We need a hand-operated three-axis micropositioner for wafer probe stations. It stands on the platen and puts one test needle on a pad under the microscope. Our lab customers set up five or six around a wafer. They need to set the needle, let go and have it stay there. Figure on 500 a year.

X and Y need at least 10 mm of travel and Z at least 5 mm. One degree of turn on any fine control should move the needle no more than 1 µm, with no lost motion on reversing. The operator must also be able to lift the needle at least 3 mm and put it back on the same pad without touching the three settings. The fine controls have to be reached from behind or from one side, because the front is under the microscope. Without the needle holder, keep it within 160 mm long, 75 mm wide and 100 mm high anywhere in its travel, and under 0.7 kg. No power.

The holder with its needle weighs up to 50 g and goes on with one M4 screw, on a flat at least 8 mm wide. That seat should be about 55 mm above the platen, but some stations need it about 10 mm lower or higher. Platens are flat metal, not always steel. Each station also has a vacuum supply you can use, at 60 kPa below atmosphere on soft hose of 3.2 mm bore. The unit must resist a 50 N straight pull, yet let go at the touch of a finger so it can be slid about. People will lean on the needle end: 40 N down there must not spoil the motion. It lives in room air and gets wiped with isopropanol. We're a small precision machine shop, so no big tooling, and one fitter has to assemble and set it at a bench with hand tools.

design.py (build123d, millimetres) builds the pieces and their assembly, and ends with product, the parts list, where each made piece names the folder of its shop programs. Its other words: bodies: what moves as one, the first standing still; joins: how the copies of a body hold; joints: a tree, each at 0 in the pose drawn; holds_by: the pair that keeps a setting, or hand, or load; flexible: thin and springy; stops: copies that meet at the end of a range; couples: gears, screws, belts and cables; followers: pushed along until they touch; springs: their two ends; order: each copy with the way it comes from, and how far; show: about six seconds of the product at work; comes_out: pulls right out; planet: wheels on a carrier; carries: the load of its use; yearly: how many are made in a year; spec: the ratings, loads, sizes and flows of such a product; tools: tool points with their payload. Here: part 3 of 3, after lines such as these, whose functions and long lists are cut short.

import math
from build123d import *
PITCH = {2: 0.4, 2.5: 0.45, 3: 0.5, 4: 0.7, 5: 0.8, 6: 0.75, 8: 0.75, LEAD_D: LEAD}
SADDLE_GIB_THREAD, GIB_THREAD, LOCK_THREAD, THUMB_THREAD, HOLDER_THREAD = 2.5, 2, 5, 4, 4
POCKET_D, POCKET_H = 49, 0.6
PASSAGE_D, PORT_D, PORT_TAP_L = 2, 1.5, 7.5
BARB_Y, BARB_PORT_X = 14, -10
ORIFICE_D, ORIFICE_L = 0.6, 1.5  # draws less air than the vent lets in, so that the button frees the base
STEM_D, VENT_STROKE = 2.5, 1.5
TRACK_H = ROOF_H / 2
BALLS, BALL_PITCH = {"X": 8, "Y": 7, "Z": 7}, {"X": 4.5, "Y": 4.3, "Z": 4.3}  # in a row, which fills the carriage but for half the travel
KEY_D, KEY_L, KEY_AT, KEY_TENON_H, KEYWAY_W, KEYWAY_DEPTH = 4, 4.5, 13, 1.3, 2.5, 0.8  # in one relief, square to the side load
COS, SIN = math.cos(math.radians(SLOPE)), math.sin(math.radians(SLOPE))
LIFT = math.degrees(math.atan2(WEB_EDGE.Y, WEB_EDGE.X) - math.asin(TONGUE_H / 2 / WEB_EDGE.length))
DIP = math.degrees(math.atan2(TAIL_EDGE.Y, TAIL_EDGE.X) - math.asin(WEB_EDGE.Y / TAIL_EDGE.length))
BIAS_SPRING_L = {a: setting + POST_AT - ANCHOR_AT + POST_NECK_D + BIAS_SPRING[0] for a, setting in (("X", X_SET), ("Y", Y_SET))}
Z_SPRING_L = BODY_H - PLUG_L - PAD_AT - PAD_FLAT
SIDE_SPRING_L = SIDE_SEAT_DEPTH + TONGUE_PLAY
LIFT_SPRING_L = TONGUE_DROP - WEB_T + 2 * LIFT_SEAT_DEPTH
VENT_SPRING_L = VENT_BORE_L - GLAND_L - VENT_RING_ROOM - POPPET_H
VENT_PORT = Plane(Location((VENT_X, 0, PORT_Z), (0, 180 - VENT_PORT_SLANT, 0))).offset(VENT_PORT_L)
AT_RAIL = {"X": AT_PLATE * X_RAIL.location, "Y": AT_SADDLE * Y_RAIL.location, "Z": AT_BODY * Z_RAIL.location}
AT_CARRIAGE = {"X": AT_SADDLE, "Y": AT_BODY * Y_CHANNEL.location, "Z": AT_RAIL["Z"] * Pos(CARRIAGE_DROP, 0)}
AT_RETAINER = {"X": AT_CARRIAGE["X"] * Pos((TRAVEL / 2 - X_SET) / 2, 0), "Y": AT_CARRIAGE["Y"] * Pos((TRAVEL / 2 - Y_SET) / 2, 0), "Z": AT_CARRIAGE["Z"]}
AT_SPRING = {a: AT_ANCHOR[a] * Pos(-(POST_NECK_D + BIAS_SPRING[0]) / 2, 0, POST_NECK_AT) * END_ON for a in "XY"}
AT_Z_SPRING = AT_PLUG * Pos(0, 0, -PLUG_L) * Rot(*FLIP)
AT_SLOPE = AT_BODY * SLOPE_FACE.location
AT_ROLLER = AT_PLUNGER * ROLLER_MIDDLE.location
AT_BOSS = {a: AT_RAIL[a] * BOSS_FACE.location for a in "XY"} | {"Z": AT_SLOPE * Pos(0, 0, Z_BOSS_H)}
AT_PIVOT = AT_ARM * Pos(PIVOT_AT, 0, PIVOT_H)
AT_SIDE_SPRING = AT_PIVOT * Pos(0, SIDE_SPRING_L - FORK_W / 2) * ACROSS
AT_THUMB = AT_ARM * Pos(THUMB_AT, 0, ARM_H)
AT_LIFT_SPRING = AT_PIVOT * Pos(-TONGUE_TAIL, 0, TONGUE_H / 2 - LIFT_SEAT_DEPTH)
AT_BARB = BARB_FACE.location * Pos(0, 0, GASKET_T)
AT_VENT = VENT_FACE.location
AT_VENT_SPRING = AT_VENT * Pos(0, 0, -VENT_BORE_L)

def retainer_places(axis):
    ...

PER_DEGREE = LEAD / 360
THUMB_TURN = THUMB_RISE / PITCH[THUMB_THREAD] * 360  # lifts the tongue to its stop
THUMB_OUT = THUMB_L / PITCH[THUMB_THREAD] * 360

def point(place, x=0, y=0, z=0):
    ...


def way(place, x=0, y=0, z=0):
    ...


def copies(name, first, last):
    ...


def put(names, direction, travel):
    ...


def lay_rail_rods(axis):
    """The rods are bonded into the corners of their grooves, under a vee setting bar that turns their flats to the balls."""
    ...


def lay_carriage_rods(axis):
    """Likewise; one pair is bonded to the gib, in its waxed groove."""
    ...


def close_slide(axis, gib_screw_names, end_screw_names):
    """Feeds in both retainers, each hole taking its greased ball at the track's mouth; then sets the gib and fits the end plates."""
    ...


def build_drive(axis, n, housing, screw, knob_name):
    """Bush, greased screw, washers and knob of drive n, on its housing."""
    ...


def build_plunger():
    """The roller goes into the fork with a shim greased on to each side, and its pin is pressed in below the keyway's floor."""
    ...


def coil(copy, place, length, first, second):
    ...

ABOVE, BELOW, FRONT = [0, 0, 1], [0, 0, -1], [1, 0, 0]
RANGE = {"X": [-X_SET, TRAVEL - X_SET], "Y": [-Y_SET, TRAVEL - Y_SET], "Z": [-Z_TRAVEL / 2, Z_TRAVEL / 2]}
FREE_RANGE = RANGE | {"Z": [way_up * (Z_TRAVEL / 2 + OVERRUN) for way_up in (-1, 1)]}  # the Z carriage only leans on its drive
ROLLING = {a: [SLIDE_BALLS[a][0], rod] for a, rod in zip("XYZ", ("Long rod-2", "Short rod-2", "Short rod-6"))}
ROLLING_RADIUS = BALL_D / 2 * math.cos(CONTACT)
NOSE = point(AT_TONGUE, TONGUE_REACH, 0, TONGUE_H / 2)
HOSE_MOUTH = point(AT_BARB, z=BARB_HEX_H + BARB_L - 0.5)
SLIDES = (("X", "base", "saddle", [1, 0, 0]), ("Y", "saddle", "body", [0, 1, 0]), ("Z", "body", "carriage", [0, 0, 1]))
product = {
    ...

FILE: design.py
    "joints": [
        *[{"name": f"{a} axis", "type": "slide", "on": on, "moves": moves, "at": point(AT_CARRIAGE[a], z=TRACK_H), "axis": along, "range": FREE_RANGE[a]}
          for a, on, moves, along in SLIDES],
        *[{"name": f"{a} retainers", "type": "slide", "on": on, "moves": f"{a} balls", "at": point(AT_RETAINER[a], z=TRACK_H), "axis": along,
           "range": [end / 2 for end in FREE_RANGE[a]]} for a, on, moves, along in SLIDES],
        *[{"name": f"{a} roll", "type": "hinge", "on": f"{a} balls", "moves": f"{a} first ball",
           "at": point(retainer_places(a)[0], -(BALLS[a] - 1) * BALL_PITCH[a] / 2), "axis": way(AT_RAIL[a], z=-1 if a == "Z" else 1)} for a in "XYZ"],
        {"name": "X knob", "type": "hinge", "on": "base", "moves": "X spindle", "at": point(AT_BOSS["X"]), "axis": way(AT_BOSS["X"], z=1),
         "range": [end / PER_DEGREE for end in RANGE["X"]], "holds_by": ["Shim ring-1", "Drag washer-1"]},
        {"name": "Y knob", "type": "hinge", "on": "saddle", "moves": "Y spindle", "at": point(AT_BOSS["Y"]), "axis": way(AT_BOSS["Y"], z=1),
         "range": [end / PER_DEGREE for end in RANGE["Y"]], "holds_by": ["Shim ring-2", "Drag washer-2"]},
        {"name": "Z knob", "type": "hinge", "on": "body", "moves": "Z spindle", "at": point(AT_BOSS["Z"]), "axis": way(AT_BOSS["Z"], z=1),
         "range": [end / COS / PER_DEGREE for end in RANGE["Z"]], "holds_by": ["Shim ring-3", "Drag washer-3"]},
        {"name": "Z feed", "type": "slide", "on": "body", "moves": "plunger", "at": point(AT_SLOPE, z=-KEY_AT), "axis": way(AT_SLOPE, z=-1),
         "range": [end / COS for end in RANGE["Z"]]},
        {"name": "Z roller", "type": "hinge", "on": "plunger", "moves": "roller", "at": point(AT_ROLLER), "axis": [0, 1, 0]},
        {"name": "lift", "type": "hinge", "on": "carriage", "moves": "tongue", "at": point(AT_PIVOT), "axis": [0, -1, 0], "range": [DIP, LIFT]},
        {"name": "lift screw", "type": "screw", "on": "carriage", "moves": "thumbscrew", "at": point(AT_THUMB), "axis": ABOVE, "pitch": PITCH[THUMB_THREAD],
         "range": [0, THUMB_OUT], "comes_out": True},
        {"name": "vent", "type": "slide", "on": "base", "moves": "button", "at": point(AT_VENT), "axis": way(AT_VENT, z=-1), "range": [0, VENT_STROKE]},
    ],
    "stops": [
        *[{"joint": "X axis", "at": end, "between": ["Drive nut-1", stop]} for end, stop in zip(RANGE["X"], ("Lead screw-1", "Rail plate-1"))],
        *[{"joint": "Y axis", "at": end, "between": ["Drive nut-2", stop]} for end, stop in zip(RANGE["Y"], ("Lead screw-2", "Saddle-1"))],
        *[{"joint": "Z axis", "at": end, "between": ["Z pad-1", "Body-1"]} for end in FREE_RANGE["Z"]],
        *[{"joint": "Z feed", "at": end / COS, "between": ["Z plunger-1", stop]} for end, stop in zip(RANGE["Z"], ("Z screw-1", "Body-1"))],
        *[{"joint": "lift", "at": end, "between": ["Tongue-1", "Arm-1"]} for end in (DIP, LIFT)],
        {"joint": "lift screw", "at": 0, "between": ["Thumbscrew-1", "Arm-1"]},
        {"joint": "vent", "at": 0, "between": ["Vent ring-1", "Vent gland-1"]},
        {"joint": "vent", "at": VENT_STROKE, "between": ["Vent button-1", "Vent gland-1"]},
    ],
    "couples": [
        {"follows": "X axis", "drive": "X knob", "ratio": PER_DEGREE, "between": ["Drive nut-1", "Lead screw-1"]},
        {"follows": "Y axis", "drive": "Y knob", "ratio": PER_DEGREE, "between": ["Drive nut-2", "Lead screw-2"]},
        {"follows": "Z feed", "drive": "Z knob", "ratio": PER_DEGREE, "between": ["Z plunger-1", "Z screw-1"]},
        *[{"follows": f"{a} {what}", "drive": f"{a} axis", "ratio": ratio, "between": pair, "friction": True, "planet": True}
          for a, pair in ROLLING.items() for what, ratio in (("retainers", 0.5), ("roll", math.degrees(0.5 / ROLLING_RADIUS)))],
    ],
    "followers": [
        {"joint": "Z axis", "between": ["Z pad-1", "Roller outer ring-1"], "toward": 1},
        {"joint": "lift", "between": ["Lift pad-1", "Thumbscrew-1"], "toward": 1},
    ],
    "springs": [
        coil("X spring-1", AT_SPRING["X"], BIAS_SPRING_L["X"], "base", "saddle"),
        coil("Y spring-1", AT_SPRING["Y"], BIAS_SPRING_L["Y"], "saddle", "body"),
        coil("Z spring-1", AT_Z_SPRING, Z_SPRING_L, "body", "carriage"),
        coil("Lift spring-1", AT_LIFT_SPRING, LIFT_SPRING_L, "tongue", "carriage"),
        coil("Side spring-1", AT_SIDE_SPRING, SIDE_SPRING_L, "tongue", "carriage"),
        coil("Vent spring-1", AT_VENT_SPRING, VENT_SPRING_L, "base", "button"),
    ],
    "tools": [{"on": "Tongue-1", "at": NOSE, "payload_kg": 0.05}],
    "carries": [{"on": ["Tongue-1"], "newtons": 0.5}],
    "order": [
        # vacuum base
        {"put": ["Base-1"]},
        put("Base ring-1", BELOW, 4),
        put("Barb gasket-1", way(AT_BARB, z=1), 3),
        put("Hose barb-1", way(AT_BARB, z=1), 8),
        put("Vent spring-1", way(AT_VENT, z=1), 16),
        {"group": "vent valve", "steps": [{"put": ["Vent gland-1"]}, put("Gland ring-1", way(AT_VENT, z=-1), 6), put("Vent button-1", way(AT_VENT, z=1), 12),
                                          put("Vent ring-1", way(AT_VENT, z=-1), 5), put("Vent poppet-1", way(AT_VENT, z=-1), 5)]},
        put("@vent valve", way(AT_VENT, z=1), 14),
        # X slide
        put("Rail plate-1", ABOVE, 5),
        put(copies("Base screw", 1, 3), BELOW, 16),
        *lay_rail_rods("X"),
        put(["Spring post-1", "Stop pin-1", "Drive nut-1"], ABOVE, 12),  # the nut stands in its pocket, and the carriage comes down on its shank
        # the X and Y springs lie slack in their slots, level with the posts' necks, as the carriage's post comes down into the far loop;
        # the near loop is then drawn over the rail's post through the slot's open end, before the bracket closes it
        put("X spring-1", ABOVE, 8),
        {"group": "saddle", "steps": [{"put": ["Saddle-1"]}, put("Spring post-2", BELOW, 14), put(["Spring post-3", "Stop pin-2"], ABOVE, 12),
                                      *lay_carriage_rods("X"), *lay_rail_rods("Y")]},
        put("@saddle", ABOVE, 14),
        *close_slide("X", copies("Saddle gib screw", 1, 3), copies("Saddle end screw", 1, 4)),
        {"group": "X drive", "steps": build_drive("X", 1, "Screw bracket-1", "Lead screw-1", "Small knob-1")},
        put("@X drive", way(AT_BOSS["X"], z=1), 32),
        put(copies("Bracket screw", 1, 2), ABOVE, 18),
        # Y slide
        put("Drive nut-2", ABOVE, 12),
        put("Y spring-1", ABOVE, 8),
        {"group": "body", "steps": [{"put": ["Body-1"]}, put("Spring post-4", BELOW, 14), *lay_carriage_rods("Y"), *lay_rail_rods("Z"),
                                    # Z slide, built on the body while its lower end can be reached; its spring goes in last, from below
                                    {"group": "carriage", "steps": [{"put": ["Z carriage-1"]}, put("Z pad-1", way(AT_RAIL["Z"], z=-1), 15), *lay_carriage_rods("Z")]},
                                    put("@carriage", FRONT, 25),
                                    *close_slide("Z", copies("Gib screw", 4, 5), copies("End screw", 5, 8)),
                                    put("Z spring-1", BELOW, 16), put("Spring plug-1", BELOW, 6)]},
        put("@body", ABOVE, 14),
        *close_slide("Y", copies("Gib screw", 1, 3), copies("End screw", 1, 4)),
        {"group": "Y drive", "steps": build_drive("Y", 2, "Screw bracket-2", "Lead screw-2", "Large knob-1")},
        put("@Y drive", way(AT_BOSS["Y"], z=1), 32),
        put(copies("Bracket screw", 3, 4), ABOVE, 14),
        # Z drive
        {"group": "Z drive", "steps": [*build_drive("Z", 3, "Z boss-1", "Z screw-1", "Small knob-2"), {"group": "plunger", "steps": build_plunger()},
                                       put("@plunger", way(AT_SLOPE, z=-1), 16), put("Plunger key-1", way(AT_SLOPE, y=1), 6)]},
        put("@Z drive", way(AT_SLOPE, z=1), 26),
        put("Lock screw-1", way(AT_SLOPE, y=1), 13),
        put("Lock screw-2", way(AT_SLOPE, y=-1), 13),
        put("Pitch label-1", ABOVE, 3),
        # arm
        {"group": "arm", "steps": [{"put": ["Arm-1"]}, put("Lift spring-1", BELOW, 16),
                                   {"group": "tongue", "steps": [{"put": ["Tongue-1"]}, put("Lift pad-1", ABOVE, 6), put("Side spring-1", [0, -1, 0], 6)]},
                                   put("@tongue", BELOW, 12), put("Pivot pin-1", [0, -1, 0], 16)]},
        put("@arm", FRONT, 5),
        put(copies("Arm screw", 1, 2), FRONT, 12),
        {"group": "thumbscrew", "steps": [{"put": ["Thumbscrew-1"]}, put("Thumb knob-1", ABOVE, 8)]},
        put("@thumbscrew", ABOVE, 10),
    ],
    "show": [
        {"move": {"vent": VENT_STROKE, "lift screw": THUMB_TURN}, "seconds": 0.7},
        {"move": {"vent": 0, "Z knob": -6000}, "seconds": 0.7},
        {"move": {"X knob": -11000}, "seconds": 0.8},
        {"move": {"Y knob": 9000}, "seconds": 0.8},
        {"move": {"X knob": 5800, "Y knob": -7800}, "seconds": 1.2},
        {"move": {"lift screw": 0}, "seconds": 0.6},
        {"move": {"Z knob": 6000}, "seconds": 1},
        {"move": {"X knob": 0, "Y knob": 0, "Z knob": 0}, "seconds": 0.8},
    ],
    "spec": {
        "grams": 600,
        "size": [None, 63.5, None],
        "mates": [["Tongue-1", "M4"], ["Base-1", "M5"], ["Base-1", "flat platen", [0, 0, 0], BELOW]],  # needle holder, vacuum port, probe station
        "vacuum": ["Base-1", "Hose barb-1", "Vent gland-1"],
        "mbar": 400,
        "range_c": [15, 35],
        # one turn moves X or Y by 0.254 mm and Z by 0.18 mm; tracks, threads, bushes, the plunger's guide and both pads carry a film of low-outgassing grease
        "work": [{"drive": f"{a} knob", "by": "finger", "out": f"{a} axis", "travel": RANGE[a][1] - RANGE[a][0], "newtons": 0.5} for a in "XYZ"],
        # what fingers give at most on each knurl, against the stops, and the most push on the nose that the X track bears, less than tips the base;
        # under that push tongue and Z carriage sink to their stops, and an end ball bears 73 N at most, 4200 MPa on its flat race
        "loads": [{"joint": "X knob", "newton_metres": 0.8}, {"joint": "Y knob", "newton_metres": 1}, {"joint": "Z knob", "newton_metres": 0.8},
                  {"joint": "lift screw", "newton_metres": 0.25}, {"on": "Tongue-1", "newtons": 50, "way": BELOW, "at": NOSE}],
        "flows": [{"of": "air", "bar": 0.6, "in": [BARB_PORT_X, BARB_Y, 2 * POCKET_H], "out": HOSE_MOUTH, "bore": ORIFICE_D},
                  {"of": "air", "bar": 0.6, "in": point(AT_VENT, STEM_D / 2 - 0.3), "out": point(VENT_PORT.location, z=-PASSAGE_D),
                   "open": {"vent": VENT_STROKE}, "shut": {"vent": 0}}],
    },
}
